We build vacuum coating stands and open the chamber many times a day. Each stand needs a water-cooled oil diffusion pump with its own inlet valve, so that the pump can stay hot meanwhile.

1. Volume: 300 a year. Works cost at most €3,000 each.
2. It hangs under the chamber's ISO-F DN160 port: 225 mm across, eight clearance holes for M10 on 200 mm, bolts from above. The port's neck is empty, 150 mm in bore and 100 mm long, and may be used.
3. Room: 650 mm below the port face and 350 mm from its axis. Mass: 32 kg at most, without oil.
4. At least 500 l/s of nitrogen at the inlet, and a base pressure of 5 × 10⁻⁷ mbar. Our rotary pump holds 0.1 mbar at the backing port.
5. No straight path from the chamber to hot oil or to the source of its vapour.
6. The shut valve holds one atmosphere from the chamber side. It works from plant air at 4 to 6 bar and stays where it is if the air fails.
7. The chamber is roughed through the same unit with the valve shut. The roughing line ends in KF25 and comes from below; the gauge is KF10.
8. The backing line ends in KF25 and comes from above. Its hose may pull sideways with 100 N.
9. Water: 2 l/min at 20 °C, 4 bar at most, in fittings for 10 mm plain tube. It returns below 35 °C. Heating stops if the water fails, and there is a place for our own interlock switch.
10. Mains: 230 V, 1.5 kW at most.
11. For yearly cleaning, the oil and everything that stands in hot vapour come out with hand tools, without cutting a weld.
12. Maker: a stainless vacuum-vessel shop. No single tool may cost more than €3,000, and tube comes in 6 m lengths.

The designer's answer:

## What the port and the plant ask

Four loads matter.

- **Atmosphere on the body:** 1 bar from outside on every wall.
- **Atmosphere on the shut valve:** the seat meets the seal at 146 mm diameter, so π/4 × 0.146² × 101,000 = 1.7 kN. I design for 1.8 kN.
- **Air drive at 6 bar:** a 50 mm piston gives 1,963 mm² × 0.6 = 1,178 N.
- **Hose:** 100 N sideways at the backing port.

Heat is easy. If all 1,350 W goes into 2 l/min, the water warms by 1,350 / (4,186 × 0.0333) = 9.7 K.

## Getting a valve and a baffle into the room

| Question | Option | Verdict |
|---|---|---|
| Valve | Gate valve on top | Bore radius 75 + travel 150 + an in-line cylinder of at least 150 = 375 mm from the axis; 350 allowed. Also a second body and flange pair to pay for |
| | Plate lifted straight up | Fills the 150 mm neck and leaves no ring for gas |
| | **Butterfly in the inlet flange** | Swings 48 mm up into the empty neck; one body serves as flange and valve |
| Body | Straight, 154 mm | A 150 mm baffle would plug its 150 mm bore |
| | Straight, 252 mm | Boiler floor 2.7 times as large, with more oil and about 3 kg more steel |
| | **154 mm boiler, 252 mm bulge** | Leaves a ring of π(12.4² − 7.5²) = 306 cm² round the baffle |
| Cooling | Water jacket | Puts 5 bar on the shell |
| | **Brazed coil** | Water pressure stays in a 10 mm tube |

The wall is 2 mm. As a long tube of 125 mm mean radius it buckles at 193,000 / 3.64 × (2/125)³ = 0.22 MPa, or 2.2 bar. By this cautious rule, which ignores the stiffness of the ends, that is enough for vacuum but not for a jacket. At 1.5 mm it gives 0.9 bar.

## Keeping oil out of the chamber

The valve throat is 145 mm across. Below it lie a copper disc and a copper ring, together 150 mm across. A line from the throat that passes outside the ring is already moving away from the axis and goes on doing so. It meets the cooled wall or the baffle's supports, never the jets or the pool.

A copper cap under the disc surrounds the top jet and ends 12 mm below its lip. Disc, cap and ring lose their heat to a water loop inside the body.

## Three jets and an ejector

The boiler holds 250 ml of silicone oil, about 16 mm deep. Vapour leaves three ring gaps of 1 to 2 mm and strikes the cooled wall. A fourth jet, 9 mm in bore, fires through a 20 mm diffuser in the backing arm.

The stages are spun aluminium and nest in sockets that set the gaps. Three pegs at uneven angles let the ejector face only the arm. A spring compressed by 4 mm presses the stack down with 28 N, and the nut stops on a shoulder of the tie rod, so nobody has to judge the tension.

Beyond the arm, a condenser with three cut discs on a rod catches oil from the exhaust and drains it back.

## Turning the plate by 90 degrees

A bought cylinder with a 50 mm stroke drives a crank of 50/√2 = 35.4 mm radius, so its own ends are the valve's stops. At both ends the lever is 25 mm. Opening at 4 bar, the rod side gives 1,762 mm² × 0.4 × 0.025 m = 17.6 Nm. A return spring would move the valve when air fails, so the cylinder is double-acting.

With its tail pin level with the shaft, the cylinder would stand 6 mm above the port face. The pin therefore sits 8 mm lower, and the cylinder stays 2 mm below the face as it swings. The bracket goes down with the pin, so its foot reaches 6 mm past the flange's lower edge.

The rod moves 7 mm up and down where it enters the guard, so the slot there is 26 mm high for a 16 mm rod. The 10 mm left could catch a finger. A slit sleeve, 40 mm across, grips the cylinder's nose and swings with the rod. It covers the slot at every angle, and its slanted end stays 2.5 to 4 mm from the guard's cover and at least 1.5 mm from the tab that closes the slot beside the rod. The guard still needs a check with a test finger.

The plate hangs under the shaft, which leaves its O-ring unbroken. The ring is squeezed 0.8 mm of 3.9 mm, or 20%. The shaft carries the plate on three screws. Without help from the plate's stiffness, its middle sees 900 N × 82 mm − 600 N × 38 mm = 51 Nm. Between flats and through the screw hole the section modulus is 109 mm³, so the stress is 470 MPa. That would bend 304; 17-4PH aged to H1025 yields near 1,000 MPa.

The roughing branch opens above the seat, so the chamber can be roughed with the valve shut. The gauge port's axis lies 21 mm below the port face, and the hinge of its clamp reaches 23 mm from that axis. Pointing up, it would stand 2 mm too high, so it points sideways and the clamp stays 1.5 mm below the face.

## Heat and its cut-out

A bought 1,350 W plate is clamped to the flat underside of the floor. Three disc springs keep about 1 kN on it as the stud expands. Water goes first through the baffle loop, then down the body and up the condenser. A 70 °C hand-reset switch sits on a copper pad across two turns of the coil and breaks the heater's live side. A second pad takes the user's switch.

## What 300 a year pays for

| Pieces | Material | Process and what it asks |
|---|---|---|
| Inlet flange, boiler floor, arm collar, lid, ports, standpipe | 304L | Turned; weld edges near the wall's thickness |
| Cone, shoulder | 304L | Spun on simple formers; generous radii |
| Boiler tube, arm, can, small tubes | 304L | Sawn from stock sizes |
| Coils and baffle loop | 304L tube, 10 × 1.5 | Bent, radii of 15 mm and more; separate lengths from 6 m stock |
| Jet stages; chimney and ejector | 3003; 6061 | Spun and drilled; sawn, turned |
| Cold cap; baffle disc | Copper, nickel-plated | Spun; laser-cut |
| Baffle ring; switch pads | Copper | Laser-cut; milled |
| Valve plate; shaft, drive pins | 304L; 17-4PH | Turned, then milled or drilled where needed |
| Shaft bushes; housing | Phosphor bronze; 304 | Turned |
| Crank; clevis | S355, zinc-plated | Laser-cut; sawn and machined |
| Rod sleeve | 6061 | Turned, slit, one end sawn at a slant |
| Bracket | A356 | Sand-cast from a cheap pattern, seats machined |
| Strap, condenser discs; terminal box | 304L; 304 | Laser-cut; box also bent |
| Guard | DC01, painted | Laser-cut and bent |
| Heater shield | 304 | Spun |

Bought: cylinder and fittings, heater, switch, seals, screws, clips, housing bush, terminal block, glands, and the gauge port's blank and clamp.

## Closing the body in the right order

1. Weld the cone to the boiler tube. Fit water loop, stays and ring while the cone is open, then close it with the shoulder.
2. Slip on the coils. Weld in the arm collar, boiler floor, inlet flange with roughing branch, and condenser with strap.
3. Join and braze the coils, braze on the pads, and test for leaks.
4. Press in the bushes. Lower the jet stack, then the baffle with its cap.
5. Fit plate, shaft, seals and housing, then guard back, bracket, cylinder with sleeve and crank, and guard cover.
6. Clamp on the heater, fit shield and terminal box, wire, and fill with oil.

## Check against the brief

| Need | Verdict |
|---|---|
| €3,000 | Not costed. Served by the valve in the flange, stock tube, spun shells and a standard cylinder |
| Port | Met: 225 mm, eight tapped M10 on 200 mm; plate rises 48 mm into the neck |
| Room | Met: 588 of 650 mm below the face, about 313 of 350 mm from the axis. Outside the neck nothing stands above the face: the cylinder stays 2 mm below it, the gauge port's clamp 1.5 mm |
| Mass | Met: 27.7 of 32 kg |
| 500 l/s | To be tested; estimate 550 l/s |
| 5 × 10⁻⁷ mbar at 0.1 mbar backing | To be tested; estimate 1 × 10⁻⁷ |
| No straight path | Met: 150 mm of copper under a 145 mm throat |
| Valve holds 1 bar | Static shaft strength met, 470 MPa against 1,000; tightness to be tested. The load returns at every venting, so fatigue at the shaft's middle screw hole must be worked out before release |
| Works from 4 bar | To be tested: 17.6 Nm against seal friction |
| Stays put without air | To be tested: only seal friction holds the open plate, against about 1.6 kg × 9.8 × 0.014 m = 0.2 Nm from the plate and some more from the cylinder's weight |
| Roughing, gauge, backing ports | Met: KF25 down, KF10, KF25 up |
| 100 N on the hose | Strap met, 60 MPa where 304L yields at 170 or more; bending of the 2 mm boiler wall at the arm to be tested |
| Water | Met: plain 10 mm tube at both ends; returns near 30 °C, with 35 °C allowed; hoop stress 0.4 × 3.5 / 1.5 = 1 MPa |
| Heating stops without water | To be tested; second pad provided |
| 1.5 kW | Met: 1.35 kW |
| Cleaning | Met for jets, chimney and baffle: the 125 mm jet foot passes the 127 mm ring and the 145 mm throat. Missed for the tie rod and three pegs, which stay on the boiler floor, for the diffuser and condenser discs, which are welded in, and for a little oil in the condenser |
| Tooling | Not costed; formers and one casting pattern, no press tools |

Trade-offs, with what must change:

- The baffle costs some of the speed; how much is to be tested.
- The drain hole's lower edge lies 2.3 mm above the condenser floor, so 40.8 cm² × 0.23 cm = 9 ml of oil stays there.
- For cleaning, the tie rod and pegs must screw into the boiler floor, the diffuser must slide out into the empty boiler, and the strap and the condenser lid must unscrew to let the discs lift out on their rod, so that the last oil can be wiped up. The floor's depth for threads, the room for the lid's screws above the condenser's coil and the strap's hold have to be worked out.

The model that follows doesn't have these changes for cleaning. They hold up its release, because the brief asks for what they bring.

design.py (build123d, millimetres) builds the pieces and their assembly, and ends with product, the parts list, where each made piece names the folder of its shop programs. Its other words: bodies: what moves as one, the first standing still; joins: how the copies of a body hold; joints: a tree, each at 0 in the pose drawn; after: joints that move first; holds_by: the pair that keeps a setting, or hand, or load; flexible: thin and springy; stops: copies that meet at the end of a range; loops: pins that close a linkage; cables: drawn only; order: each copy with the way it comes from, and how far; show: about six seconds of the product at work; stands: false if it is held, hung or bolted down; mounted: what a wall, door or bench holds; along: threaded on before the wire is fixed; yearly: how many are made in a year; spec: the ratings, loads, sizes and flows of such a product; harnesses: wires and cables with their ends, holds and runs, cut to length; fills: oil, gas, sand, potting or vacuum in a vessel, not drawn. Part 1 of 3:

FILE: design.py
"""Water-cooled oil diffusion pump, about 550 l/s of nitrogen through its cold baffle and air-driven butterfly valve."""
from math import asin, atan2, ceil, cos, degrees, hypot, pi, radians, sin, sqrt, tan

from build123d import *


PITCH = {3: 0.5, 4: 0.7, 5: 0.8, 6: 1, 8: 1.25, 10: 1.5, 12: 1.5}  # M12 is fine
UP = (Align.CENTER, Align.CENTER, Align.MIN)
DOWN = (Align.CENTER, Align.CENTER, Align.MAX)
CUT = Mode.SUBTRACT

# Inlet flange: ISO-F160, tapped
TOP = 588
FLANGE_R, FLANGE_H, INLET_R = 112.5, 46, 76.5
BOLT_R, BOLT_N, BOLT_DEPTH = 100, 8, 18
LIP_R, LIP_H = 78, 8  # weld neck
FLAT_Y = 110  # flat for the shaft housing

# Shell
WALL = 2
WINDOW_PLAY, WELD_PLAY, TUBE_PLAY = 0.3, 0.5, 0.8  # on the diameter: welded holes in sheet, sockets for tube to 50, and over
BOILER_R, BULGE_R, NECK_R = 77, 126, 96
TUBE_Z, CONE_Z, SHOULDER_Z = 66, 244, 466  # weld seams; the upper two are polished flush before the coils go on
FLARE_Z, BULGE_Z, CONE_BLEND = 256, 407, 60
EAVES_Z, SHOULDER_SLOPE, SHOULDER_BLEND = 477, 20, 10
NECK_Z = TOP - FLANGE_H - LIP_H - WALL
BEAD_R, BEAD_H = 79, 5

# Heater and shield
SHIELD_Z, SHIELD_R, SHIELD_T, SHIELD_KNEE, SHIELD_H = 1, 85.5, 1, 48.5, 61.5
DIMPLE = 5.5  # sinks the shield screw, so that the pump stands on a bench
LONG_NUT_H, CLAMP_T, HEATER_R, HEATER_H = 20, 4, 62.5, 12
CLAMP_SPRINGS, CLAMP_SPRING_H = 3, 1  # 1.25 high when free; they keep 1 kN on the heater
LONG_NUT_Z = SHIELD_Z + DIMPLE
CLAMP_Z = LONG_NUT_Z + LONG_NUT_H + CLAMP_SPRINGS * CLAMP_SPRING_H
HEATER_Z = CLAMP_Z + CLAMP_T
BOILER_Z = HEATER_Z + HEATER_H
FLOOR_T, FLOOR_R, WELL = 8, 66, 3  # the well centres the chimney
FLOOR_Z = BOILER_Z + FLOOR_T

# Oil drain and filler
DRAIN_AZ, DRAIN_Z, DRAIN_NOTCH = 45, FLOOR_Z + 2, 19
DRAIN_D, DRAIN_WALL, DRAIN_SEAT, GUTTER_L = 14, 3, 74, 11  # the tube bears 45 Nm at the plugs
DRAIN_BORE = DRAIN_D - 2 * DRAIN_WALL
PIPE_AT, PIPE_D, PIPE_Z, PIPE_H, PIPE_SEAT, PLUG_DEPTH = 122, 20, 30, 70, 6.5, 14
PLUG_L, PLUG_RING_T, PLUG_RING_BORE = 12, 1.5, 14.6
DIPSTICK_D, DIPSTICK_L, DIPSTICK_MARKS, MARK_D, MARK_W = 5, 28, (17.5, 23), 4, 0.7  # marks at 300 and 200 ml

# Backing arm and condenser
ARM_Z, ARM_D, ARM_L = 169, 42.4, 50
COLLAR_D, COLLAR_X, COLLAR_L = 50, 70.5, 17.5
DIFFUSER_D, DIFFUSER_L, THROAT_L, OIL_RETURN_D = 20, 60, 20, 2.5  # the collar runs on inside the arm
CAN_X, CAN_D, CAN_Z, CAN_H = 166, 76.1, 139, 148
LID_T, BACKING_H = 4, 32
LID_SPIGOT_R = CAN_D / 2 - WALL - TUBE_PLAY / 2
CAN_FLOOR_T = 3
CAN_FLOOR_Z = ARM_Z - ARM_D / 2 - 0.3 - CAN_FLOOR_T
DISC_R, DISC_CHORD, DISC_T, DISC_ZS, ROD_D, DISC_ROD_L = 35, 20, 1.5, (205, 230, 255), 6, 115
STRAP_W, STRAP_T, STRAP_END = 22, 2, 150
STRAP_Z = CAN_Z + CAN_H + LID_T

# Roughing branch
ROUGH_AZ, ROUGH_Z, ROUGH_D, ROUGH_BORE, ROUGH_SEAT = -36, 567, 28, 22, 107
POT_AT, POT_D, POT_Z, POT_H, POT_NECK, POT_SEAT = 206, 45, 520, 65, 14, 16
POT_DEPTH = 59
GAUGE_SEAT, GAUGE_L = 20, 25
KF25 = (40, 26.2, 28, 24)  # outside, recess, neck, bore
KF10 = (30, 12.2, 14, 10)
KF_RIM, KF_RECESS, KF_TAPER, KF_WEB = 3, 2.5, 15, 3.9

# Cooling tube
WATER_D, WATER_WALL, WATER_BEND, JOINT_BEND = 10, 1.5, 20, 25
BRAZE_GAP, ROOT_GAP = 0.15, 0.1
STANDS_OFF = WATER_D / 2 + BRAZE_GAP
COIL_Z, COIL_FIRST, COIL_PITCH, COIL_QUARTERS = 199.5, 10.5, 25, 33
COIL_TOP = COIL_Z + COIL_FIRST + COIL_QUARTERS * COIL_PITCH / 4
BULGE_WRAP = 405  # a length of its own, as tube comes 6 m long; it ends a quarter turn past the baffle loop
LIFT, LIFT_ANGLE = 17, 40  # at the two butt welds at the back the tube stands clear of the shell
JOINT_X, JOINT_RISE = 120, 5  # butt weld between body and condenser
COIL_EASE = 6  # length over which the pitch changes
CAN_PITCH, CAN_WRAP = 34.5, 843
LOOP_AZ, LOOP_Z, LOOP_R, INLET_END, LINK_OUT = 45, 450, 15, 213, 212
LOOP_AT, RETURN_END = 89, 152
PAD_W, PAD_H, PAD_T, SWITCH_PITCH, SWITCH_H = 35, 34, 6, 24, 18
PAD_R = BOILER_R + BRAZE_GAP + WATER_D

# Jet stack
JET_T, JET_BLEND, JET_PLAY, JET_STEP = 1.2, 3.6, 0.35, 6
JET_NECKS, JET_TOPS, JET_PORTS = (50, 33, 15.7), (302, 366, 430), (16, 12, 6)  # the lowest jet meets the wall two turns up the coil
PORT_D, PORT_DOWN, JET_FOOT_R, FEED_D, FEED_UP = 8, 14, 62.5, 4, 3.5
PEGS, NOTCH_D, NOTCH_UP = (70, 180, 290), 9, 2.3  # uneven, so that the ejector can only face the arm
PEG_D, PEG_L, PEG_HOLE_L, PEG_CONE_D, PEG_CONE_H, VENT_D = 4, 4, 4.5, 7, 6, 1.5
EJECTOR_D, EJECTOR_BORE, EJECTOR_X, EJECTOR_L = 16, 9, 49, 18
CHIMNEY_D, CHIMNEY_WALL, CHIMNEY_L = 40, 1.5, 351
TIE_D, TIE_HOLE, TIE_THREAD, TIE_THREAD_L, TIE_RELIEF_D, TIE_RELIEF_L = 8, 8.2, 6, 9, 4.4, 2
SPRING_D, SPRING_WIRE, SPRING_L, SPRING_FREE = 12, 1.4, 12, 16
SPRING_Z = JET_TOPS[2] + JET_T
TIE_L = SPRING_Z + SPRING_L - FLOOR_Z + WELL  # to the shoulder that sets the spring

# Cold cap and baffle
RING_R, RING_T, RING_TAB, RING_TAB_W = 75, 6, 106, 40  # ring and baffle together cover the valve's throat
RING_BORE_R = JET_FOOT_R + 1  # the jet stack lifts out through it
STAY_AZS, STAY_D, STAY_L = (LOOP_AZ - 120, LOOP_AZ + 120), 8, 59
RING_Z = LOOP_Z + WATER_D / 2
BAFFLE_Z = RING_Z + RING_T
CAP_HOLES, BAFFLE_HOLES = [(-24, 0), (24, 0)], PolarLocations(67.5, 4, 20).locations  # a straight key reaches them through the valve seat
CAP_R, CAP_H, CAP_T, BAFFLE_R, BAFFLE_T = 48, 79, 2, 71.5, 3  # the cap ends 12 under the lip of the top jet

# Valve
SHAFT_Z, SHAFT_D, JOURNAL_D, SHAFT_PLAY = 562, 14, 12, 0.1
SHAFT_FAR, SHAFT_STEP, SHAFT_END, SHAFT_FLAT, SHAFT_FLAT_L = 87, 112.9, 161, 5.5, 90
TIP_D, TIP_L, DRIVE_FLAT_END = 10, 11, 52  # far journal, and the flat that drives the plate
PLATE_SCREWS = (-38, 0, 38)
SEAL_BORE, SEAL_CORD, SEAL_DROP, SQUEEZE, GROOVE_W = 140, 3.9, 15, 0.8, 4.6  # a 135 x 4 ring as stretched in its groove
PLATE_T, PLATE_BOSS_R, RIM_GAP, GROOVE_VENT_L = 10, 45, 0.3, 3
SEAL_R = (SEAL_BORE + SEAL_CORD) / 2
SEAT_ANGLE = atan2(SEAL_DROP, SEAL_R)
SEAT_SPHERE = hypot(SEAL_R, SEAL_DROP) + SEAL_CORD / 2 - SQUEEZE  # the seat touches this sphere about the shaft
GLAND_D, GLAND_LEAD, GLAND_RING, GLAND_CORD, GLAND_W, SPACER_T, SPACER_BORE = 21.5, 2.2, 13, 5, 6.5, 2.5, 14.5
BUSH_D, BUSH_L, BUSH_COLLAR, BUSH_END = 19, 12, 2, 89  # the bushes pass the gland without touching it
SEALS_Y = INLET_R + BUSH_L
GLAND_DEPTH = FLAT_Y - SEALS_Y + BUSH_COLLAR
HOUSING_D, HOUSING_L, HOUSING_BORE, SPIGOT_L, HOUSING_PCR, SINK = 44, 23, 16, 6, 16, 4.4
HOUSING_HOLES = [(HOUSING_PCR * cos(radians(a)), HOUSING_PCR * sin(radians(a))) for a in (90, 210, 330)]
GUARD_HOLES = [(-HOUSING_PCR, 0), (HOUSING_PCR, 0)]
HOUSING_Y = FLAT_Y + HOUSING_L
CLIP_Y = HOUSING_Y + 1.1
PRESS = 0.04  # interference of the pegs and the shaft bushes
LOCK_T = 1.6  # DIN 7980 washers M5 and M6

# Drive
DRIVE_Y, TAIL_X, STROKE = 154.5, 243, 50
TAIL_DROP = 8  # the tail pin sits lower than the shaft, so that the cylinder stays below the port face
TAIL_Z, TAIL_R, TAIL_DIP = SHAFT_Z - TAIL_DROP, hypot(TAIL_X, TAIL_DROP), degrees(atan2(TAIL_DROP, TAIL_X))
CRANK_R, CRANK_T, CRANK_HUB, CRANK_EYE, CROSS_PIN_D = STROKE / sqrt(2), 10, 10, 8, 5
DROOP = degrees(asin(STROKE / 2 / TAIL_R)) - TAIL_DIP
SWING = degrees(asin(CRANK_R / TAIL_R)) - TAIL_DIP - DROOP  # of the cylinder, at mid-stroke
REACH = sqrt(TAIL_R**2 - (STROKE / 2) ** 2) + STROKE / 2  # tail pin to crank pin, valve shut
CLEVIS_W, CLEVIS_H, CLEVIS_L, CLEVIS_SLOT, CLEVIS_GAP, PIN_D = 20, 16, 40, 20, 11, 8
CYLINDER_R, END_CAP_L, BARREL_L, NOSE_D, NOSE_L = 31.5, 18, 104, 30, 22
PISTON_D, PISTON_L, PISTON_ROD_D, CAP_THREAD, CAP_THREAD_L = 50, 20, 16, 55, 8
BARREL_END = END_CAP_L / 2 + BARREL_L
SLEEVE_D, SLEEVE_L, SLEEVE_SLIT = 40, 33.5, 2  # on the cylinder's nose; covers the guard's slot wherever the rod swings
TAIL_D, TAIL_SHANK_D, TAIL_SHANK_L, TAIL_COLLAR, TAIL_FILLET, PIN_END = 10, 12, 31.5, 2, 1, 4
TAIL_THREAD, TAIL_SEAT, TAIL_SEAT_D = 11, 32, 22  # a screw draws the pin into the boss from behind
CENTRE_HOLE = 2.5  # in the tail pin, for the tailstock
FOOT_AZ, FOOT_W, FOOT_H, FOOT_BACK, FOOT_SCREW = 209, 76, 36, 124, 28
FOOT_THREAD = 12
BRACKET_H, ARM_ROOT, BOSS_R, BOSS_L, DRAFT, STOCK = 25, (21, -7), 15, 33, 2, 2
BOSS_Y = DRIVE_Y - CYLINDER_R - TAIL_COLLAR - 0.2

# Guard, measured from the shaft
GUARD_W, GUARD_H, GUARD_D, GUARD_T, GUARD_MID = 110, 59, 42.8, 1.5, (-21, -16.5)
PILLARS, PILLAR_L = [(25, -2), (-67.5, -39.8)], 40
ROD_SLOT_W, ROD_SLOT_AT, ROD_SLOT_MID = 26, 11.5, -23.4
SLOT_TAB_W, SLOT_TAB_H = ROD_SLOT_W - 1, 12  # shuts the slot behind the rod

# Terminal box, measured from the middle of its back: across, up
BOX_X, BOX_Z, BOX_W, BOX_H, BOX_D, BOX_T = 96, 59.5, 52, 73, 41, 1.5
COVER_D, TAB_W, TAB_L, TAB_SCREW, RELIEF = 46, 16, 16, 9, 1.5
COVER_W, TAB_SPAN, SIDE_D = BOX_W + 1, BOX_W - 2 * BOX_T - 0.4, BOX_D - BOX_T - 0.5  # the cover laps the side walls and sheds drips
POSTS, POST_D, POST_L, POST_THREAD = [(-18, -24), (18, -24)], 8, BOX_X - BOILER_R, 6.5
TOP_POST, POST_SLOT = (0, 29), (7.5, 4.5)  # the third stands on the boiler tube
ALL_POSTS = POSTS + [TOP_POST]
LEAD_Z, LEAD_D, LEAD_L = HEATER_Z + HEATER_H / 2, 14, 16
TERMINAL_UP, POLE_PITCH = 6, 12
TERMINAL_HOLES = [(-POLE_PITCH / 2, TERMINAL_UP), (POLE_PITCH / 2, TERMINAL_UP)]
MAINS_AT = (20, 24)  # on the side walls: up, out
EARTH_AT, OUTLET_AT = (28, 24), (-22, 13)
LUG_Z = BOX_T + 3.7  # the earth lug lies between two nuts, each on a toothed washer
EARTH_STACK = (BOX_T, LUG_Z + 0.8, LUG_Z + 4.5)  # the third nut takes the earth of the supply

# Cable of the thermal switch, clipped to posts (azimuth, height) on the shield and the boiler tube
CLIP_POSTS = [(70, 26), (111.5, 100), (111.5, 175)]
CABLE_D, CLIP_LINER, CLIP_T, CLIP_W, CLIP_REACH = 5, 1.5, 0.8, 12, 11.5
CLIP_R = CABLE_D / 2 + CLIP_LINER + CLIP_T


def radial(azimuth, r, z):
    """A place whose z axis points away from the pump's axis, with y up."""
    return Rot(0, 0, azimuth) * Pos(r, 0, z) * Plane.YZ.location


def front(x, y, z):
    """A place y in front of the pump's axis whose z axis points to the front, with y up."""
    return Pos(x, -y, z) * Rot(90, 0, 0)


def seat_r(drop):
    return SEAT_SPHERE / cos(SEAT_ANGLE) - drop * tan(SEAT_ANGLE)


def shell_r(z, off=0):
    """Radius at height z of a face that stands off the shell's outside."""
    slope, out = atan2(BULGE_R - BOILER_R, BULGE_Z - FLARE_Z), WALL + off
    low, high = FLARE_Z - CONE_BLEND * tan(slope / 2), BULGE_Z + CONE_BLEND * tan(slope / 2)
    if z < low + (CONE_BLEND - out) * sin(slope):
        return BOILER_R - WALL + CONE_BLEND - sqrt((CONE_BLEND - out) ** 2 - max(z - low, 0) ** 2)
    if z > high - (CONE_BLEND + out) * sin(slope):
        return BULGE_R - WALL - CONE_BLEND + sqrt((CONE_BLEND + out) ** 2 - max(high - z, 0) ** 2)
    return BOILER_R - WALL + (z - FLARE_Z) * tan(slope) + out / cos(slope)


def turned(*points):
    with BuildPart() as body:
        with BuildSketch(Plane.XZ):
            Polygon(*points, align=None)
        revolve(axis=Axis.Z)
    return body.part


def tube(d, wall, length):
    with BuildPart() as body:
        Cylinder(d / 2, length, align=UP)
        Cylinder(d / 2 - wall, length, align=UP, mode=CUT)
    return body.part


def drilled(d, depth):
    """A blind hole below z = 0 that ends in a 140 degree point."""
    return turned((0, 0), (d / 2, 0), (d / 2, -depth), (0, -depth - d / 2 * tan(radians(20))))


def tapped(d, depth):
    with BuildPart() as hole:
        Cylinder(d / 2, depth, align=DOWN)
        add(drilled(d - PITCH[d], depth + 2 * PITCH[d]))
    return hole.part


def kf_flange(size, z):
    """Half section of a KF flange that faces up at z, from its neck round to its bore."""
    outside, recess, neck, bore = (d / 2 for d in size)
    back = z - KF_RIM - (outside - neck) * tan(radians(KF_TAPER))
    return [(neck, back), (outside, z - KF_RIM), (outside, z), (recess, z), (recess, z - KF_RECESS), (bore, z - KF_RECESS)]


def mandrel(points, blend):
    with BuildLine() as line:
        FilletPolyline(*points, radius=blend)
    return line.wire()


def spun(inside, t):
    with BuildPart() as shell:
        with BuildSketch(Plane.XZ):
            with BuildLine():
                add(inside)
                offset(amount=t, side=Side.RIGHT)
            make_face()
        revolve(axis=Axis.Z)
    return shell.part


def channel(width, height, length, t):
    """Sheet bent to a U on z = 0, along y, with an inside radius of one thickness."""
    with BuildPart() as body:
        with BuildSketch(Plane.XZ):
            with Locations((0, height)):
                RectangleRounded(width, 2 * height, 2 * t)
                RectangleRounded(width - 2 * t, 2 * (height - t), t, mode=CUT)
                Rectangle(width, height, align=(Align.CENTER, Align.MIN), mode=CUT)
        extrude(amount=length / 2, both=True)
    return body.part


def two_arcs(start, enters, end, leaves):
    """Two tangent arcs between two points with given directions."""
    chord, both = end - start, enters + leaves
    arm = chord.dot(chord) / (chord.dot(both) + sqrt(chord.dot(both) ** 2 + 2 * (1 - enters.dot(leaves)) * chord.dot(chord)))
    first = Edge.make_tangent_arc(start, enters, (start + end + (enters - leaves) * arm) / 2)
    return [first, Edge.make_tangent_arc(first @ 1, first % 1, end)]


def centre_line(moves):
    """Edges and end of a tube that starts along x: ("FEED", length), ("TURN", angle), ("BEND", angle, radius, pitch)."""
    here, edges = Location(), []
    for (word, *sizes), following in zip(moves, moves[1:] + moves[-1:]):
        if word == "TURN":
            here *= Rot(sizes[0], 0, 0)
        elif word == "FEED":
            start, here = here, here * Pos(sizes[0], 0, 0)
            edges.append(Edge.make_line(start.position, here.position))
        else:
            angle, r, pitch = sizes
            slope, ease = pitch / (2 * pi * r), degrees(COIL_EASE / r)
            enters = edges[-1] % 1 if edges else Vector(1, 0, slope).normalized()
            first = [ease] if abs(enters.dot(Plane(here).z_dir) - slope) > 0.005 else []
            last = [ease] if pitch and following[0] != "BEND" else []
            parts = ceil(angle / 90)
            steps = first + [(angle - sum(first + last)) / parts] * parts + last
            for i, step in enumerate(steps, 1):
                start, here = here, here * Pos(0, r, pitch * step / 360) * Rot(0, 0, step) * Pos(0, -r, 0)
                leaves = (Plane(here).x_dir + Plane(here).z_dir * (0 if last and i == len(steps) else slope)).normalized()
                edges += two_arcs(start.position, enters, here.position, leaves)
                enters = leaves
    return edges, here


def water_tube(moves):
    path = Wire(centre_line(moves)[0])
    with BuildSketch(*[Plane(path @ end, z_dir=path % end) for end in (0, 1)]) as ends:
        Circle(WATER_D / 2)
        Circle(WATER_D / 2 - WATER_WALL, mode=CUT)
    mouth = ends.sketch.faces().sort_by_distance(path @ 0)[0]
    walls = [face for rim in mouth.wires() for face in Shell.sweep(rim, path).faces()]
    return Solid(Shell([*walls, *ends.sketch.faces()]))


# ---- Body

CONE = mandrel([(BOILER_R - WALL, 0), (BOILER_R - WALL, FLARE_Z - CONE_Z), (BULGE_R - WALL, BULGE_Z - CONE_Z),
                (BULGE_R - WALL, SHOULDER_Z - CONE_Z)], CONE_BLEND)
SHOULDER = mandrel([(LIP_R, 0), (NECK_R - WALL, 0), (NECK_R - WALL, NECK_Z - EAVES_Z - (BULGE_R - NECK_R) * tan(radians(SHOULDER_SLOPE))),
                    (BULGE_R - WALL, NECK_Z - EAVES_Z), (BULGE_R - WALL, NECK_Z - SHOULDER_Z)], SHOULDER_BLEND)
LOOP_HOLES = [radial(LOOP_AZ, BULGE_R, LOOP_Z - CONE_Z) * Pos(x, 0) for x in (-LOOP_R, LOOP_R)]
PEG_HOLES = [Rot(0, 0, a) * Pos(JET_FOOT_R - JET_T / 2, 0, FLOOR_T) for a in PEGS]


def make_inlet_flange():
    axis, neck, spigot = SHAFT_Z - TOP, -FLANGE_H - LIP_H, LIP_R - WELD_PLAY / 2
    upper, lower = SEAL_DROP - 4, SEAL_DROP + 4
    with BuildPart() as flange:
        add(turned((INLET_R, 0), (FLANGE_R - 0.8, 0), (FLANGE_R, -0.8), (FLANGE_R, 0.8 - FLANGE_H), (FLANGE_R - 0.8, -FLANGE_H),
                   (LIP_R + WALL, -FLANGE_H), (LIP_R + WALL, neck), (spigot, neck), (spigot, neck - WALL), (LIP_R - WALL, neck - WALL),
                   (LIP_R - WALL, neck + WALL), (seat_r(lower), -FLANGE_H - 2), (seat_r(lower), axis - lower),
                   (seat_r(upper), axis - upper), (INLET_R, axis - upper + 5)))  # conical valve seat
        with PolarLocations(BOLT_R, BOLT_N, 180 / BOLT_N):
            add(tapped(10, BOLT_DEPTH), mode=CUT)
        with Locations(front(0, FLAT_Y, axis)):
            Box(60, 60, 5, align=UP, mode=CUT)
            CounterSinkHole(GLAND_D / 2, GLAND_D / 2 + GLAND_LEAD * tan(radians(30)), GLAND_DEPTH, 60)
            Cylinder(BUSH_D / 2, FLAT_Y + BUSH_END, align=DOWN, mode=CUT)
            with Locations(*HOUSING_HOLES):
                add(tapped(4, 8), mode=CUT)
        with Locations(radial(ROUGH_AZ, ROUGH_SEAT, ROUGH_Z - TOP)):
            Cylinder((ROUGH_D + WELD_PLAY) / 2, 10, align=UP, mode=CUT)
            Cylinder(ROUGH_BORE / 2, 40, align=DOWN, mode=CUT)
        with Locations(radial(FOOT_AZ, FLAT_Y, axis - TAIL_DROP)):
            with GridLocations(2 * FOOT_SCREW, 0, 2, 1):
                add(tapped(6, FOOT_THREAD), mode=CUT)
    return flange.part


def make_shoulder():
    return spun(SHOULDER, WALL)


def make_cone():
    with BuildPart() as cone:
        add(spun(CONE, WALL))
        with Locations(*LOOP_HOLES):
            Hole((WATER_D + WINDOW_PLAY) / 2, 8)  # for the baffle's water loop
    return cone.part


def make_boiler_tube():
    with BuildPart() as body:
        add(tube(2 * BOILER_R, WALL, CONE_Z - TUBE_Z))
        with Locations(radial(0, BOILER_R, ARM_Z - TUBE_Z)):
            Hole((COLLAR_D + WINDOW_PLAY) / 2, 12)
    return body.part


def make_boiler():
    seat, socket, well = TUBE_Z - BOILER_Z, BOILER_R + TUBE_PLAY / 2, CHIMNEY_D / 2 + JET_PLAY
    foot, rim = seat - 1, seat - 1 + BEAD_H
    with BuildPart() as boiler:
        add(turned((0, 0), (BOILER_R - 1, 0), (BOILER_R, 1), (BOILER_R, foot), (BEAD_R, foot), (BEAD_R, rim), (socket, rim),
                   (socket, seat), (BOILER_R - WALL, seat), (FLOOR_R, FLOOR_T), (well + 1, FLOOR_T), (well, FLOOR_T - 1),
                   (well, FLOOR_T - WELL), (0, FLOOR_T - WELL)))
        fillet(boiler.edges().filter_by(GeomType.CIRCLE).group_by(SortBy.RADIUS)[-1], 1)
        with Locations(*PEG_HOLES):
            Cylinder(PEG_D / 2, PEG_HOLE_L, align=DOWN, mode=CUT)
            add(drilled(PEG_D - 0.2, PEG_HOLE_L + 0.5), mode=CUT)
        with Locations(radial(DRAIN_AZ, DRAIN_SEAT, DRAIN_Z - BOILER_Z)):  # the bore cuts a gutter into the floor
            Cylinder((DRAIN_D + WELD_PLAY) / 2, 5, align=UP, mode=CUT)
            add(drilled(DRAIN_BORE, GUTTER_L), mode=CUT)
    return boiler.part


def make_drain_tube():
    return tube(DRAIN_D, DRAIN_WALL, PIPE_AT - PIPE_SEAT - DRAIN_SEAT)


def make_standpipe():
    with BuildPart() as pipe:
        Cylinder(PIPE_D / 2, PIPE_H, align=UP)
        chamfer(pipe.edges().filter_by(GeomType.CIRCLE), 0.5)
        Hole((12 - PITCH[12]) / 2)
        with Locations((0, 0, 0), (0, 0, PIPE_H - PLUG_DEPTH)):
            Cylinder(6, PLUG_DEPTH, align=UP, mode=CUT)  # M12 x 1.5 for drain and filler plugs
        with Locations(radial(180, PIPE_SEAT, DRAIN_Z - PIPE_Z)):
            Cylinder((DRAIN_D + WELD_PLAY) / 2, 5, align=UP, mode=CUT)
            Cylinder(DRAIN_BORE / 2, PIPE_SEAT, align=DOWN, mode=CUT)
    return pipe.part


def make_dipstick():
    with BuildPart() as stick:
        Cylinder(DIPSTICK_D / 2, DIPSTICK_L, align=UP)
        with Locations(*[(0, 0, z - MARK_W / 2) for z in DIPSTICK_MARKS]):
            add(tube(DIPSTICK_D, (DIPSTICK_D - MARK_D) / 2, MARK_W), mode=CUT)
    return stick.part


# ---- Backing arm and condenser

OIL_RETURN = Pos(0, WALL + (OIL_RETURN_D - ARM_D) / 2, COLLAR_L)


def make_arm_collar():
    r, throat, cone = COLLAR_D / 2, DIFFUSER_D / 2, DIFFUSER_L - THROAT_L
    with BuildPart() as collar:  # its bore is the ejector's diffuser
        add(turned((r - 3, 0), (r, 0), (r, COLLAR_L - 1), (r - 1, COLLAR_L), (throat + 6, COLLAR_L), (throat + WALL, cone),
                   (throat + WALL, DIFFUSER_L), (throat, DIFFUSER_L), (throat, cone), (throat + 4, 15)))
        with Locations(OIL_RETURN):
            Hole(OIL_RETURN_D / 2)
    return collar.part


def make_backing_arm():
    return tube(ARM_D, WALL, ARM_L)


def make_condenser_can():
    with BuildPart() as can:
        add(tube(CAN_D, WALL, CAN_H))
        with Locations(radial(180, CAN_D / 2, ARM_Z - CAN_Z)):
            Hole((ARM_D + WINDOW_PLAY) / 2, 15)
    return can.part


def make_condenser_floor():
    with BuildPart() as floor:
        Cylinder(CAN_D / 2 - WALL - WINDOW_PLAY / 2, CAN_FLOOR_T, align=UP)
        Hole(ROD_D / 2 + 0.05)
    return floor.part


def make_condenser_lid():
    r, neck, bore = CAN_D / 2, KF25[2] / 2, KF25[3] / 2
    with BuildPart() as lid:  # KF25 backing port
        add(turned((bore, -3), (LID_SPIGOT_R, -3), (LID_SPIGOT_R, 0), (r, 0), (r, LID_T), (neck, LID_T), *kf_flange(KF25, BACKING_H)))
        fillet(lid.edges().filter_by(GeomType.CIRCLE).group_by(SortBy.RADIUS)[-1].sort_by(Axis.Z)[-1], 2)
    return lid.part


def make_condenser_rod():
    with BuildPart() as rod:
        Cylinder(ROD_D / 2, DISC_ROD_L, align=UP)
    return rod.part


def make_condenser_disc():
    with BuildPart() as disc:
        Cylinder(DISC_R, DISC_T, align=UP)
        split(bisect_by=Plane.YZ.offset(DISC_CHORD), keep=Keep.BOTTOM)
        Hole(ROD_D / 2 + 0.05)
    return disc.part


def make_strap():
    with BuildPart() as strap:
        with BuildSketch():
            Rectangle(STRAP_END, STRAP_W, align=(Align.MAX, Align.CENTER))
            with Locations((-STRAP_END, 0)):
                Circle(shell_r(STRAP_Z + STRAP_T), mode=CUT)
        extrude(amount=STRAP_T)
    return strap.part


# ---- Roughing branch

def make_roughing_tube():
    return tube(ROUGH_D, WALL, POT_AT - POT_SEAT - ROUGH_SEAT)


def make_roughing_pot():
    r, level, floor = POT_D / 2, POT_Z + POT_H - ROUGH_Z, POT_H - POT_DEPTH
    with BuildPart() as pot:  # KF25 roughing port; it hangs mouth down
        add(turned((0, 0), (r - 1, 0), (r, 1), (r, POT_H - POT_NECK - 0.5), (r - 0.5, POT_H - POT_NECK), (KF25[2] / 2, POT_H - POT_NECK),
                   *kf_flange(KF25, POT_H), (KF25[3] / 2, floor), (0, floor)))
        for azimuth, seat, d, bore in ((180, POT_SEAT, ROUGH_D, ROUGH_BORE), (270, GAUGE_SEAT, *KF10[2:])):
            with Locations(radial(azimuth, seat, level)):
                Cylinder((d + WELD_PLAY) / 2, 10, align=UP, mode=CUT)
                Cylinder(bore / 2, seat, align=DOWN, mode=CUT)
    return pot.part


def make_gauge_port():
    return turned((KF10[3] / 2, 0), (KF10[2] / 2, 0), *kf_flange(KF10, GAUGE_L))  # KF10


# ---- Water circuit: baffle loop, top coil, bulge coil, body coil, condenser coil

def coil_r(quarter):
    return shell_r(COIL_Z + COIL_FIRST + (quarter + 0.5) * COIL_PITCH / 4, STANDS_OFF)


def lifted_end(r):
    """A quarter turn that leaves the shell and ends level, with room all round for the welder."""
    angle, lever = radians(LIFT_ANGLE), r - JOINT_BEND
    away = (LIFT + lever * (1 - cos(angle))) / sin(angle)
    return [("BEND", 90 - LIFT_ANGLE, r, COIL_PITCH * 90 / (90 - LIFT_ANGLE)), ("FEED", away),
            ("BEND", LIFT_ANGLE, JOINT_BEND, 0), ("FEED", lever * sin(angle) - away * cos(angle) - ROOT_GAP / 2)]


def link(start):
    """Two bends that lead from the end of the top coil's wide bend down to the baffle loop's return leg."""
    x, y, z = (Rot(0, 0, -LOOP_AZ) * start).position
    across, down, lead = -LOOP_R - y, z - LOOP_Z, 36
    span, ahead = hypot(across, down), LINK_OUT - x - lead
    angle = atan2(span, ahead)
    first, second = WATER_BEND * tan(angle / 2), WATER_BEND / tan(angle / 2)
    return [("FEED", lead - first), ("TURN", -degrees(atan2(down, across))), ("BEND", degrees(angle), WATER_BEND, 0),
            ("FEED", hypot(span, ahead) - first - second), ("BEND", 180 - degrees(angle), WATER_BEND, 0),
            ("FEED", LINK_OUT - second - RETURN_END - ROOT_GAP)]


LOW_R, HIGH_R, NECK_COIL_R, CAN_COIL_R = (r + STANDS_OFF for r in (BOILER_R, BULGE_R, NECK_R, CAN_D / 2))
EAVES_R = (HIGH_R + NECK_COIL_R) / 2
AT_BODY_COIL = Pos(JOINT_X, -CAN_COIL_R, COIL_Z + JOINT_RISE) * Rot(0, 180, 0)
AT_BULGE_COIL = Pos(-ROOT_GAP / 2, HIGH_R + LIFT, COIL_TOP) * Rot(0, 0, 180)
AT_TOP_COIL = Pos(0, 0, COIL_PITCH * BULGE_WRAP / 360) * Rot(0, 0, BULGE_WRAP) * AT_BULGE_COIL
AT_CAN_COIL = Pos(JOINT_X + ROOT_GAP, -CAN_COIL_R, COIL_Z + JOINT_RISE)
BAFFLE_LOOP = [("FEED", INLET_END - LOOP_AT), ("BEND", 180, LOOP_R, 0), ("FEED", RETURN_END - LOOP_AT)]
TOP_COIL = [*lifted_end(HIGH_R)[::-1], ("BEND", 405, HIGH_R, COIL_PITCH), ("BEND", 180, EAVES_R, 36), ("BEND", 195, NECK_COIL_R, 0),
            ("FEED", 70), ("BEND", 30, 200, 0)]
TOP_COIL += link(AT_TOP_COIL * centre_line(TOP_COIL)[1])
BULGE_COIL = [*lifted_end(HIGH_R)[::-1], ("BEND", BULGE_WRAP - 180, HIGH_R, COIL_PITCH), *lifted_end(HIGH_R)]
QUARTER_RS = [(coil_r(q - 1) + coil_r(q + 1)) / 2 for q in range(COIL_QUARTERS)]
BODY_COIL = [("FEED", JOINT_X - LOW_R - JOINT_BEND), ("BEND", 90, JOINT_BEND, 4 * JOINT_RISE), ("FEED", CAN_COIL_R - JOINT_BEND), ("TURN", 180),
             ("BEND", 360, LOW_R, COIL_FIRST), *[("BEND", 90, r, COIL_PITCH) for r in QUARTER_RS[:-1]], *lifted_end(QUARTER_RS[-1])]
CONDENSER_COIL = [("FEED", CAN_X - JOINT_X - ROOT_GAP), ("BEND", CAN_WRAP, CAN_COIL_R, CAN_PITCH), ("FEED", 48)]


def make_baffle_loop():
    return water_tube(BAFFLE_LOOP)


def make_top_coil():
    return water_tube(TOP_COIL)


def make_bulge_coil():
    return water_tube(BULGE_COIL)


def make_body_coil():
    return water_tube(BODY_COIL)


def make_condenser_coil():
    return water_tube(CONDENSER_COIL)


def make_switch_pad():
    with BuildPart() as pad:
        Box(PAD_W, PAD_H, 2 * PAD_T)
        with Locations((0, 0, -PAD_R)):  # its hollow back lies along two turns of the coil
            Cylinder(PAD_R, PAD_H, rotation=(90, 0, 0), mode=CUT)
        with GridLocations(SWITCH_PITCH, 0, 2, 1):
            Hole(1.5)
    return pad.part


# ---- Jet stack: each stage is spun head first, and hangs upside down from its top

def jet_head(stage):
    """The ported neck, and the shoulder that is the inner lip of the ring nozzle."""
    r = JET_NECKS[stage] - JET_T
    return [(r - 9, 0), (r, 0), (r, 20), (r + JET_STEP, 26)]


def jet_skirt(stage, z):
    """The socket over a stage's neck, and the skirt that is the outer lip of its nozzle."""
    r = JET_NECKS[stage] + JET_PLAY
    return [(r, z), (r, z + 8), (r + JET_STEP + 5, z + 38)]


BASE_H, MIDDLE_H, UPPER_H = (top - JET_T - foot for foot, top in zip((FLOOR_Z, *JET_TOPS), JET_TOPS))
BASE_R, MIDDLE_R, UPPER_R = (neck + JET_STEP - JET_T for neck in JET_NECKS)
JET_BASE = mandrel(jet_head(0) + [(BASE_R, BASE_H - 86), (JET_FOOT_R - JET_T, BASE_H - 66), (JET_FOOT_R - JET_T, BASE_H)], JET_BLEND)
JET_MIDDLE = mandrel(jet_head(1) + [(MIDDLE_R, MIDDLE_H)] + jet_skirt(0, MIDDLE_H), JET_BLEND)
JET_UPPER = mandrel(jet_head(2) + [(UPPER_R, UPPER_H)] + jet_skirt(1, UPPER_H), JET_BLEND)
JET_CAP = mandrel([(TIE_HOLE / 2, 0)] + jet_skirt(2, 0), JET_BLEND)
COLD_CAP = mandrel([(3, 0), (CAP_R - 8, 0), (CAP_R, CAP_H)], 5)
VAPOUR_PORTS = [[radial(360 * (i + 0.5) / n, neck, PORT_DOWN) for i in range(n)] for neck, n in zip(JET_NECKS, JET_PORTS)]
BASE_FEEDS = [radial(a, JET_FOOT_R, BASE_H - FEED_UP) for a in range(30, 360, 60)]
BASE_NOTCHES = [radial(-a, JET_FOOT_R, BASE_H - NOTCH_UP) for a in PEGS]
CHIMNEY_FEEDS = [radial(a, CHIMNEY_D / 2, WELL + FEED_UP) for a in range(60, 360, 120)]
EJECTOR_HOLE = radial(0, BASE_R + JET_T, JET_TOPS[0] - JET_T - ARM_Z)


def jet_stage(inside, ports):
    with BuildPart() as stage:
        add(spun(inside, JET_T))
        with Locations(*ports):
            Hole(PORT_D / 2, 4)
    return stage.part


def make_jet_base():
    with BuildPart() as base:
        add(jet_stage(JET_BASE, VAPOUR_PORTS[0]))
        with Locations(*BASE_FEEDS):
            Hole(FEED_D / 2, 4)
        with Locations(*BASE_NOTCHES):
            Hole(NOTCH_D / 2, 4)
        with Locations(EJECTOR_HOLE):
            Hole(EJECTOR_D / 2, 4)
    return base.part


def make_jet_middle():
    return jet_stage(JET_MIDDLE, VAPOUR_PORTS[1])


def make_jet_upper():
    return jet_stage(JET_UPPER, VAPOUR_PORTS[2])


def make_jet_cap():
    return spun(JET_CAP, JET_T)


def make_chimney():
    with BuildPart() as chimney:
        add(tube(CHIMNEY_D, CHIMNEY_WALL, CHIMNEY_L))
        with Locations(*CHIMNEY_FEEDS):
            Hole(FEED_D / 2, 4)
    return chimney.part


def make_ejector():
    return turned((EJECTOR_BORE / 2, 0), (EJECTOR_D / 2, 0), (EJECTOR_D / 2, EJECTOR_L), (7, EJECTOR_L), (EJECTOR_BORE / 2, 4))


def make_tie_rod():
    r, neck, start, tip = TIE_THREAD / 2, TIE_RELIEF_D / 2, TIE_L + TIE_RELIEF_L, TIE_L + TIE_THREAD_L
    return turned((0, 0), (TIE_D / 2, 0), (TIE_D / 2, TIE_L), (neck, TIE_L), (neck, start), (r, start), (r, tip - 0.7), (r - 0.7, tip), (0, tip))


def make_jet_peg():
    r, vent = (PEG_D + PRESS) / 2, VENT_D / 2
    return turned((vent, -PEG_L), (r - 0.2, -PEG_L), (r, 0.5 - PEG_L), (r, 0), (PEG_CONE_D / 2, 0), (PEG_CONE_D / 2, 1),
                  (vent + 0.5, PEG_CONE_H), (vent, PEG_CONE_H))


def make_stack_spring():
    return tube(SPRING_D, SPRING_WIRE, SPRING_L)


def make_baffle_ring():
    with BuildPart() as ring:
        with BuildSketch():
            Circle(RING_R)
            RectangleRounded(RING_TAB, RING_TAB_W, 3, align=(Align.MIN, Align.CENTER))  # lies on the water loop
            Circle(RING_BORE_R, mode=CUT)
            with Locations(Rot(0, 0, -LOOP_AZ)):  # lets the ejector pass
                RectangleRounded(EJECTOR_X + EJECTOR_L + 1.5, EJECTOR_D + 4, 2, align=(Align.MIN, Align.CENTER), mode=CUT)
        extrude(amount=RING_T)
        with Locations(*BAFFLE_HOLES):
            Hole(2)
    return ring.part


def make_baffle_stay():
    with BuildPart() as stay:
        Cylinder(STAY_D / 2, STAY_L, align=DOWN)
    return stay.part


def make_cold_cap():
    with BuildPart() as cap:
        add(spun(COLD_CAP, CAP_T))
        with Locations(*CAP_HOLES):
            Hole(2.25)
    return cap.part


def make_baffle():
    with BuildPart() as baffle:
        Cylinder(BAFFLE_R, BAFFLE_T, align=UP)
        with Locations(*BAFFLE_HOLES, *CAP_HOLES):
            Hole(2.25)
    return baffle.part


# ---- Valve and drive

GROOVE_VENTS = [Pos(x, 0, -SEAL_DROP - PLATE_T / 2) * Rot(180, 0, 0) for x in (0.2 - SEAL_BORE / 2, SEAL_BORE / 2 - 0.2)]


def plate_blank():
    def rim(drop):
        return sqrt((SEAT_SPHERE - RIM_GAP) ** 2 - drop**2), -drop

    top, bottom = SEAL_DROP - PLATE_T / 2, SEAL_DROP + PLATE_T / 2
    upper, lower = SEAL_DROP - GROOVE_W / 2, SEAL_DROP + GROOVE_W / 2
    return turned((0, -bottom), rim(bottom), rim(lower), (SEAL_BORE / 2, -lower), (SEAL_BORE / 2, -upper), rim(upper), rim(top),
                  (PLATE_BOSS_R + 8, -top), (PLATE_BOSS_R, -SHAFT_FLAT), (0, -SHAFT_FLAT))


def make_valve_plate():
    with BuildPart() as plate:  # the origin lies on the shaft's axis
        add(plate_blank())
        with Locations(*GROOVE_VENTS):
            add(drilled(VENT_D, GROOVE_VENT_L), mode=CUT)
        with Locations(*[(0, y, -SHAFT_FLAT) for y in PLATE_SCREWS]):
            add(tapped(5, 10), mode=CUT)
    return plate.part


def shaft_blank():
    r, small, tip = ((d - SHAFT_PLAY) / 2 for d in (SHAFT_D, JOURNAL_D, TIP_D))
    return turned((0, -SHAFT_FAR), (tip - 0.5, -SHAFT_FAR), (tip, 1 - SHAFT_FAR), (tip, TIP_L - SHAFT_FAR), (r - 0.5, TIP_L - SHAFT_FAR),
                  (r, TIP_L + 1 - SHAFT_FAR), (r, SHAFT_STEP - 1.5), (r - 0.5, SHAFT_STEP), (small, SHAFT_STEP),
                  (small, CLIP_Y), (5.75, CLIP_Y), (5.75, CLIP_Y + 1.1), (small, CLIP_Y + 1.1),  # DIN 471 groove
                  (small, SHAFT_END - 0.5), (small - 0.5, SHAFT_END), (0, SHAFT_END))


def make_valve_shaft():
    with BuildPart() as shaft:
        add(shaft_blank())
        with Locations((0, SHAFT_FLAT + 2, 0)):
            Box(SHAFT_D, 4, SHAFT_FLAT_L, mode=CUT)
        with Locations((0, -SHAFT_FLAT - 2, DRIVE_FLAT_END)):
            Box(SHAFT_D, 4, SHAFT_FAR + DRIVE_FLAT_END, align=DOWN, mode=CUT)
        with Locations(*[radial(90, 0, z) for z in PLATE_SCREWS]):
            Hole(2.75)  # the plate finds the middle of its seat before the screws are tightened
        with Locations(radial(45 - DROOP, 0, DRIVE_Y)):
            Hole(CROSS_PIN_D / 2)
    return shaft.part


def make_shaft_bush():
    r, bore, collar, seat = (BUSH_D + PRESS) / 2, SHAFT_D / 2, GLAND_D / 2 - 0.25, BUSH_L - BUSH_COLLAR
    return turned((bore, 0), (r - 0.3, 0), (r, 1), (r, seat), (collar, seat), (collar, BUSH_L), (bore, BUSH_L))


def make_end_bush():
    r, bore = (BUSH_D + PRESS) / 2, TIP_D / 2
    return turned((bore, 0), (r - 0.3, 0), (r, 1), (r, BUSH_L), (bore, BUSH_L))


def make_seal_spacer():
    return tube(GLAND_D - 0.1, (GLAND_D - 0.1 - SPACER_BORE) / 2, SPACER_T)


def make_shaft_housing():
    with BuildPart() as housing:
        Cylinder(HOUSING_D / 2, HOUSING_L, align=UP)
        Cylinder(GLAND_D / 2 - 0.02, SPIGOT_L, align=DOWN)
        chamfer([housing.edges().sort_by(Axis.Z)[i] for i in (0, -1)], 0.5)
        Hole(HOUSING_BORE / 2)
        with Locations((0, 0, HOUSING_L)):
            with Locations(*HOUSING_HOLES):
                CounterBoreHole(2.25, 3.75, SINK)
            with Locations(*GUARD_HOLES):
                add(tapped(4, 8), mode=CUT)
    return housing.part


def crank_outline():
    lean = asin((CRANK_HUB - CRANK_EYE) / CRANK_R)
    hub, eye = Vector(sin(lean), cos(lean)) * CRANK_HUB, Vector(sin(lean), cos(lean)) * CRANK_EYE + (CRANK_R, 0)
    with BuildSketch() as outline:
        Circle(CRANK_HUB)
        with Locations((CRANK_R, 0)):
            Circle(CRANK_EYE)
        Polygon((hub.X, -hub.Y), (eye.X, -eye.Y), eye, hub, align=None)
    return outline.sketch


def make_crank():
    with BuildPart() as crank:
        extrude(crank_outline(), CRANK_T / 2, both=True)
        Hole(JOURNAL_D / 2)
        with Locations((CRANK_R, 0)):
            Hole(PIN_D / 2)
        with Locations(Plane.XZ):
            Hole(CROSS_PIN_D / 2)
    return crank.part


def make_clevis():
    with BuildPart() as clevis:
        Box(CLEVIS_L, CLEVIS_H, CLEVIS_W, align=(Align.MAX, Align.CENTER, Align.CENTER))
        Cylinder(CLEVIS_H / 2, CLEVIS_W)
        Hole(PIN_D / 2)
        with BuildSketch(Plane.XZ):
            SlotCenterToCenter(2 * CLEVIS_SLOT, CLEVIS_GAP)
        extrude(amount=CLEVIS_H, both=True, mode=CUT)
        with Locations(radial(180, CLEVIS_L, 0)):
            Hole(5, CLEVIS_L - CLEVIS_SLOT)
    return clevis.part


def clipped_end(d, z, groove, width):
    """Half section of a running pin's end, with a DIN 6799 groove at z."""
    r = (d - 0.05) / 2
    return [(r, z), (groove / 2, z), (groove / 2, z + width), (r, z + width), (r, z + PIN_END - 0.5), (r - 0.5, z + PIN_END), (0, z + PIN_END)]


def make_clevis_pin():
    end = clipped_end(PIN_D, CLEVIS_W + 0.1, 6, 0.75)
    return turned((0, -2.5), (6, -2.5), (6, 0), (end[0][0], 0), *end)


def make_tail_pin():
    r, (*end, (_, tip)) = (TAIL_SHANK_D - 0.04) / 2, clipped_end(TAIL_D, TAIL_COLLAR + 2 * CYLINDER_R + 0.4, 8, 1.1)
    with BuildPart() as pin:
        add(turned((0, -TAIL_SHANK_L), (r - 0.5, -TAIL_SHANK_L), (r, 1.5 - TAIL_SHANK_L), (r, 0), (7.5, 0), (7.5, TAIL_COLLAR),
                   (end[0][0], TAIL_COLLAR), *end, (CENTRE_HOLE * tan(radians(30)), tip), (0, tip - CENTRE_HOLE)))
        fillet(pin.edges().filter_by(GeomType.CIRCLE).sort_by_distance((0, 0, TAIL_COLLAR))[0], TAIL_FILLET)
        with Locations((0, 0, -TAIL_SHANK_L)):
            add(tapped(6, TAIL_THREAD), rotation=(180, 0, 0), mode=CUT)
    return pin.part


def bracket_casting():
    root = [(Rot(0, 0, FOOT_AZ) * Pos(FOOT_BACK - 4, y)).position for y in ARM_ROOT]
    middle = 12 - BOSS_Y
    with BuildPart() as casting:  # the origin lies on the pump's axis
        with BuildSketch():
            Polygon(*root, (-TAIL_X, middle + 8), (-TAIL_X, middle - 8), align=None)
        extrude(amount=BRACKET_H / 2, taper=DRAFT)
        fillet(casting.edges().group_by(Axis.Z)[-1].sort_by(SortBy.LENGTH)[-2:], 4)
        with BuildSketch(Plane.XY.rotated((0, 0, FOOT_AZ))):
            with Locations((FOOT_BACK + STOCK, 0)):
                RectangleRounded(25, FOOT_W, 3, align=(Align.MAX, Align.CENTER))
        extrude(amount=FOOT_H / 2, taper=DRAFT)
        fillet([edge for edge in casting.edges(Select.NEW) if edge.center().Z > 1], 3)
        mirror(about=Plane.XY)
        with Locations(front(-TAIL_X, BOSS_Y, 0)):
            add(turned((0, -BOSS_L - 1), (BOSS_R - 2, -BOSS_L), (BOSS_R, 2 - BOSS_L), (BOSS_R, STOCK), (0, STOCK + 1)))
    return casting.part


def make_bracket():
    with BuildPart() as bracket:
        add(bracket_casting())
        Cylinder(FLANGE_R, FOOT_H, mode=CUT)
        with BuildSketch(Plane.XY.rotated((0, 0, FOOT_AZ))):  # seats for the screw heads
            with Locations((FOOT_BACK + 8, FOOT_SCREW + 10), (FOOT_BACK + 8, -FOOT_SCREW - 10)):
                SlotCenterToCenter(30, 16, rotation=90)
        extrude(amount=FOOT_H, both=True, mode=CUT)
        with Locations(radial(FOOT_AZ, FOOT_BACK, 0)):
            with GridLocations(2 * FOOT_SCREW, 0, 2, 1):
                Cylinder(3.3, 20, align=DOWN, mode=CUT)
        with Locations(front(-TAIL_X, BOSS_Y, 0)):
            Cylinder(BOSS_R + 1, 5, align=UP, mode=CUT)
            Hole(TAIL_SHANK_D / 2, BOSS_L + 2)
            with Locations((0, 0, -TAIL_SEAT)):
                Cylinder(TAIL_SEAT_D / 2, 5, align=DOWN, mode=CUT)
    return bracket.part


def make_rod_sleeve():
    with BuildPart() as sleeve:
        add(tube(SLEEVE_D, (SLEEVE_D - NOSE_D) / 2, SLEEVE_L + 3))
        with Locations(Pos(0, 0, SLEEVE_L) * Rot(-DROOP - SWING / 2, 0, 0)):  # slanted, to lie along the guard
            Box(2 * SLEEVE_D, 2 * SLEEVE_D, 10, align=UP, mode=CUT)
        with Locations((SLEEVE_D / 2, 0)):  # slit, to grip the nose; drawn as fitted, bored 0.2 smaller so that it springs on
            Box(SLEEVE_D, SLEEVE_SLIT, 3 * SLEEVE_L, mode=CUT)
    return sleeve.part


BACK_W, BACK_H = GUARD_W - 2 * GUARD_T - 1, GUARD_H - 2 * GUARD_T - 1
SLOT_TAB_ROOT = (GUARD_MID[0] - BACK_W / 2, ROD_SLOT_MID)


def guard_back_outline():
    with BuildSketch() as outline:  # the origin lies on the shaft's axis
        with Locations(GUARD_MID):
            RectangleRounded(BACK_W, BACK_H, 2)
            with Locations((-GUARD_MID[0], GUARD_H / 2)):
                SlotCenterToCenter(GUARD_H + 2 * GUARD_MID[1], 21, rotation=90, mode=CUT)
        with Locations(*GUARD_HOLES):
            Circle(2.25, mode=CUT)
        with Locations(*PILLARS):
            Circle(1.7, mode=CUT)
    return outline.sketch


def make_guard_back():
    with BuildPart() as back:
        with Locations((GUARD_MID[0], ROD_SLOT_MID)):
            add(channel(BACK_W + 4 * GUARD_T, SLOT_TAB_H, SLOT_TAB_W, GUARD_T))
        split(bisect_by=Plane.YZ.offset(SLOT_TAB_ROOT[0]), keep=Keep.BOTTOM)
        extrude(guard_back_outline(), GUARD_T)
    return back.part


GUARD_SCREWS = [(x - GUARD_MID[0], GUARD_MID[1] - y) for x, y in PILLARS]
GUARD_END_W, GUARD_WING = GUARD_H - 2 * GUARD_T - 0.4, 2 * GUARD_T + 1


def make_guard_cover():
    t, wing = GUARD_T, GUARD_WING
    with BuildPart() as cover:
        add(channel(GUARD_W, GUARD_D, GUARD_H - 4 * t, t))
        add(channel(GUARD_H, GUARD_D, GUARD_W - 4 * t, t), rotation=(0, 0, 90))
        with Locations((0, 0, wing)):  # past the corner reliefs the walls widen and meet; the corners stay unwelded
            with GridLocations(0, GUARD_H - t, 1, 2):
                Box(GUARD_W, t, GUARD_D - wing, align=UP)
            with GridLocations(GUARD_W - t, 0, 2, 1):
                Box(t, GUARD_END_W, GUARD_D - wing, align=UP)
        with Locations((-GUARD_W / 2, GUARD_MID[1] - ROD_SLOT_MID, ROD_SLOT_AT)):
            Box(4 * t, ROD_SLOT_W, GUARD_D, align=UP, mode=CUT)
        with Locations(*GUARD_SCREWS):
            Hole(1.7)
    return cover.part


# ---- Heater shield and terminal box

SHIELD = mandrel([(4.25, DIMPLE), (12, DIMPLE), (28, 0), (SHIELD_R - SHIELD_T, 0), (SHIELD_R - SHIELD_T, SHIELD_KNEE), (BOILER_R + 0.6, SHIELD_H)], 3)
SHIELD_HOLES = [(radial(0, SHIELD_R, BOX_Z - SHIELD_Z) * Pos(*p), POST_D) for p in POSTS] + [(radial(0, SHIELD_R, LEAD_Z - SHIELD_Z), LEAD_D)]
SHIELD_HOLES += [(radial(CLIP_POSTS[0][0], SHIELD_R, CLIP_POSTS[0][1] - SHIELD_Z), POST_D)]
BOX_L = BOX_H - 2 * BOX_T - 0.8
BOX_SIDE_HOLES = [(-1, *MAINS_AT, 16.3), (1, *EARTH_AT, 4), (1, *OUTLET_AT, 12.3), (-1, 0, BOX_D - TAB_SCREW, 3.4), (1, 0, BOX_D - TAB_SCREW, 3.4)]

BOX_BACK_HOLES = [(POSTS, 4.5), (TERMINAL_HOLES, 4.2), ([(0, LEAD_Z - BOX_Z)], LEAD_D + 0.5)]


def box_side(side, up, out):
    """A place on the outside of one of the box's side walls."""
    return Pos(side * BOX_W / 2, up, out) * Rot(0, 90 * side, 0)


def make_clamp_plate():
    with BuildPart() as plate:
        Cylinder(HEATER_R, CLAMP_T, align=UP)
        Hole(4.25)
    return plate.part


def make_shield():
    with BuildPart() as shield:
        add(spun(SHIELD, SHIELD_T))
        with Locations(radial(DRAIN_AZ, BOILER_R, DRAIN_Z - SHIELD_Z)):
            Box(DRAIN_NOTCH, DRAIN_NOTCH, 20, mode=CUT)
        for place, d in SHIELD_HOLES:
            with Locations(place):
                Hole(d / 2, 8)
    return shield.part


def make_box_post():
    with BuildPart() as post:
        Cylinder(POST_D / 2, POST_L, align=DOWN)
        add(tapped(4, POST_THREAD), mode=CUT)
    return post.part


def make_lead_tube():
    return tube(LEAD_D, 1, LEAD_L)


def make_terminal_box():
    with BuildPart() as box:
        add(channel(BOX_W, SIDE_D, BOX_L, BOX_T))
        with BuildSketch(Pos(*TOP_POST)):
            SlotOverall(*POST_SLOT, rotation=90)
        extrude(amount=BOX_T, mode=CUT)
        for side, up, out, d in BOX_SIDE_HOLES:
            with Locations(box_side(side, up, out)):
                Hole(d / 2, 2 * BOX_T)
        for places, d in BOX_BACK_HOLES:
            with Locations(*places):
                Hole(d / 2)
    return box.part
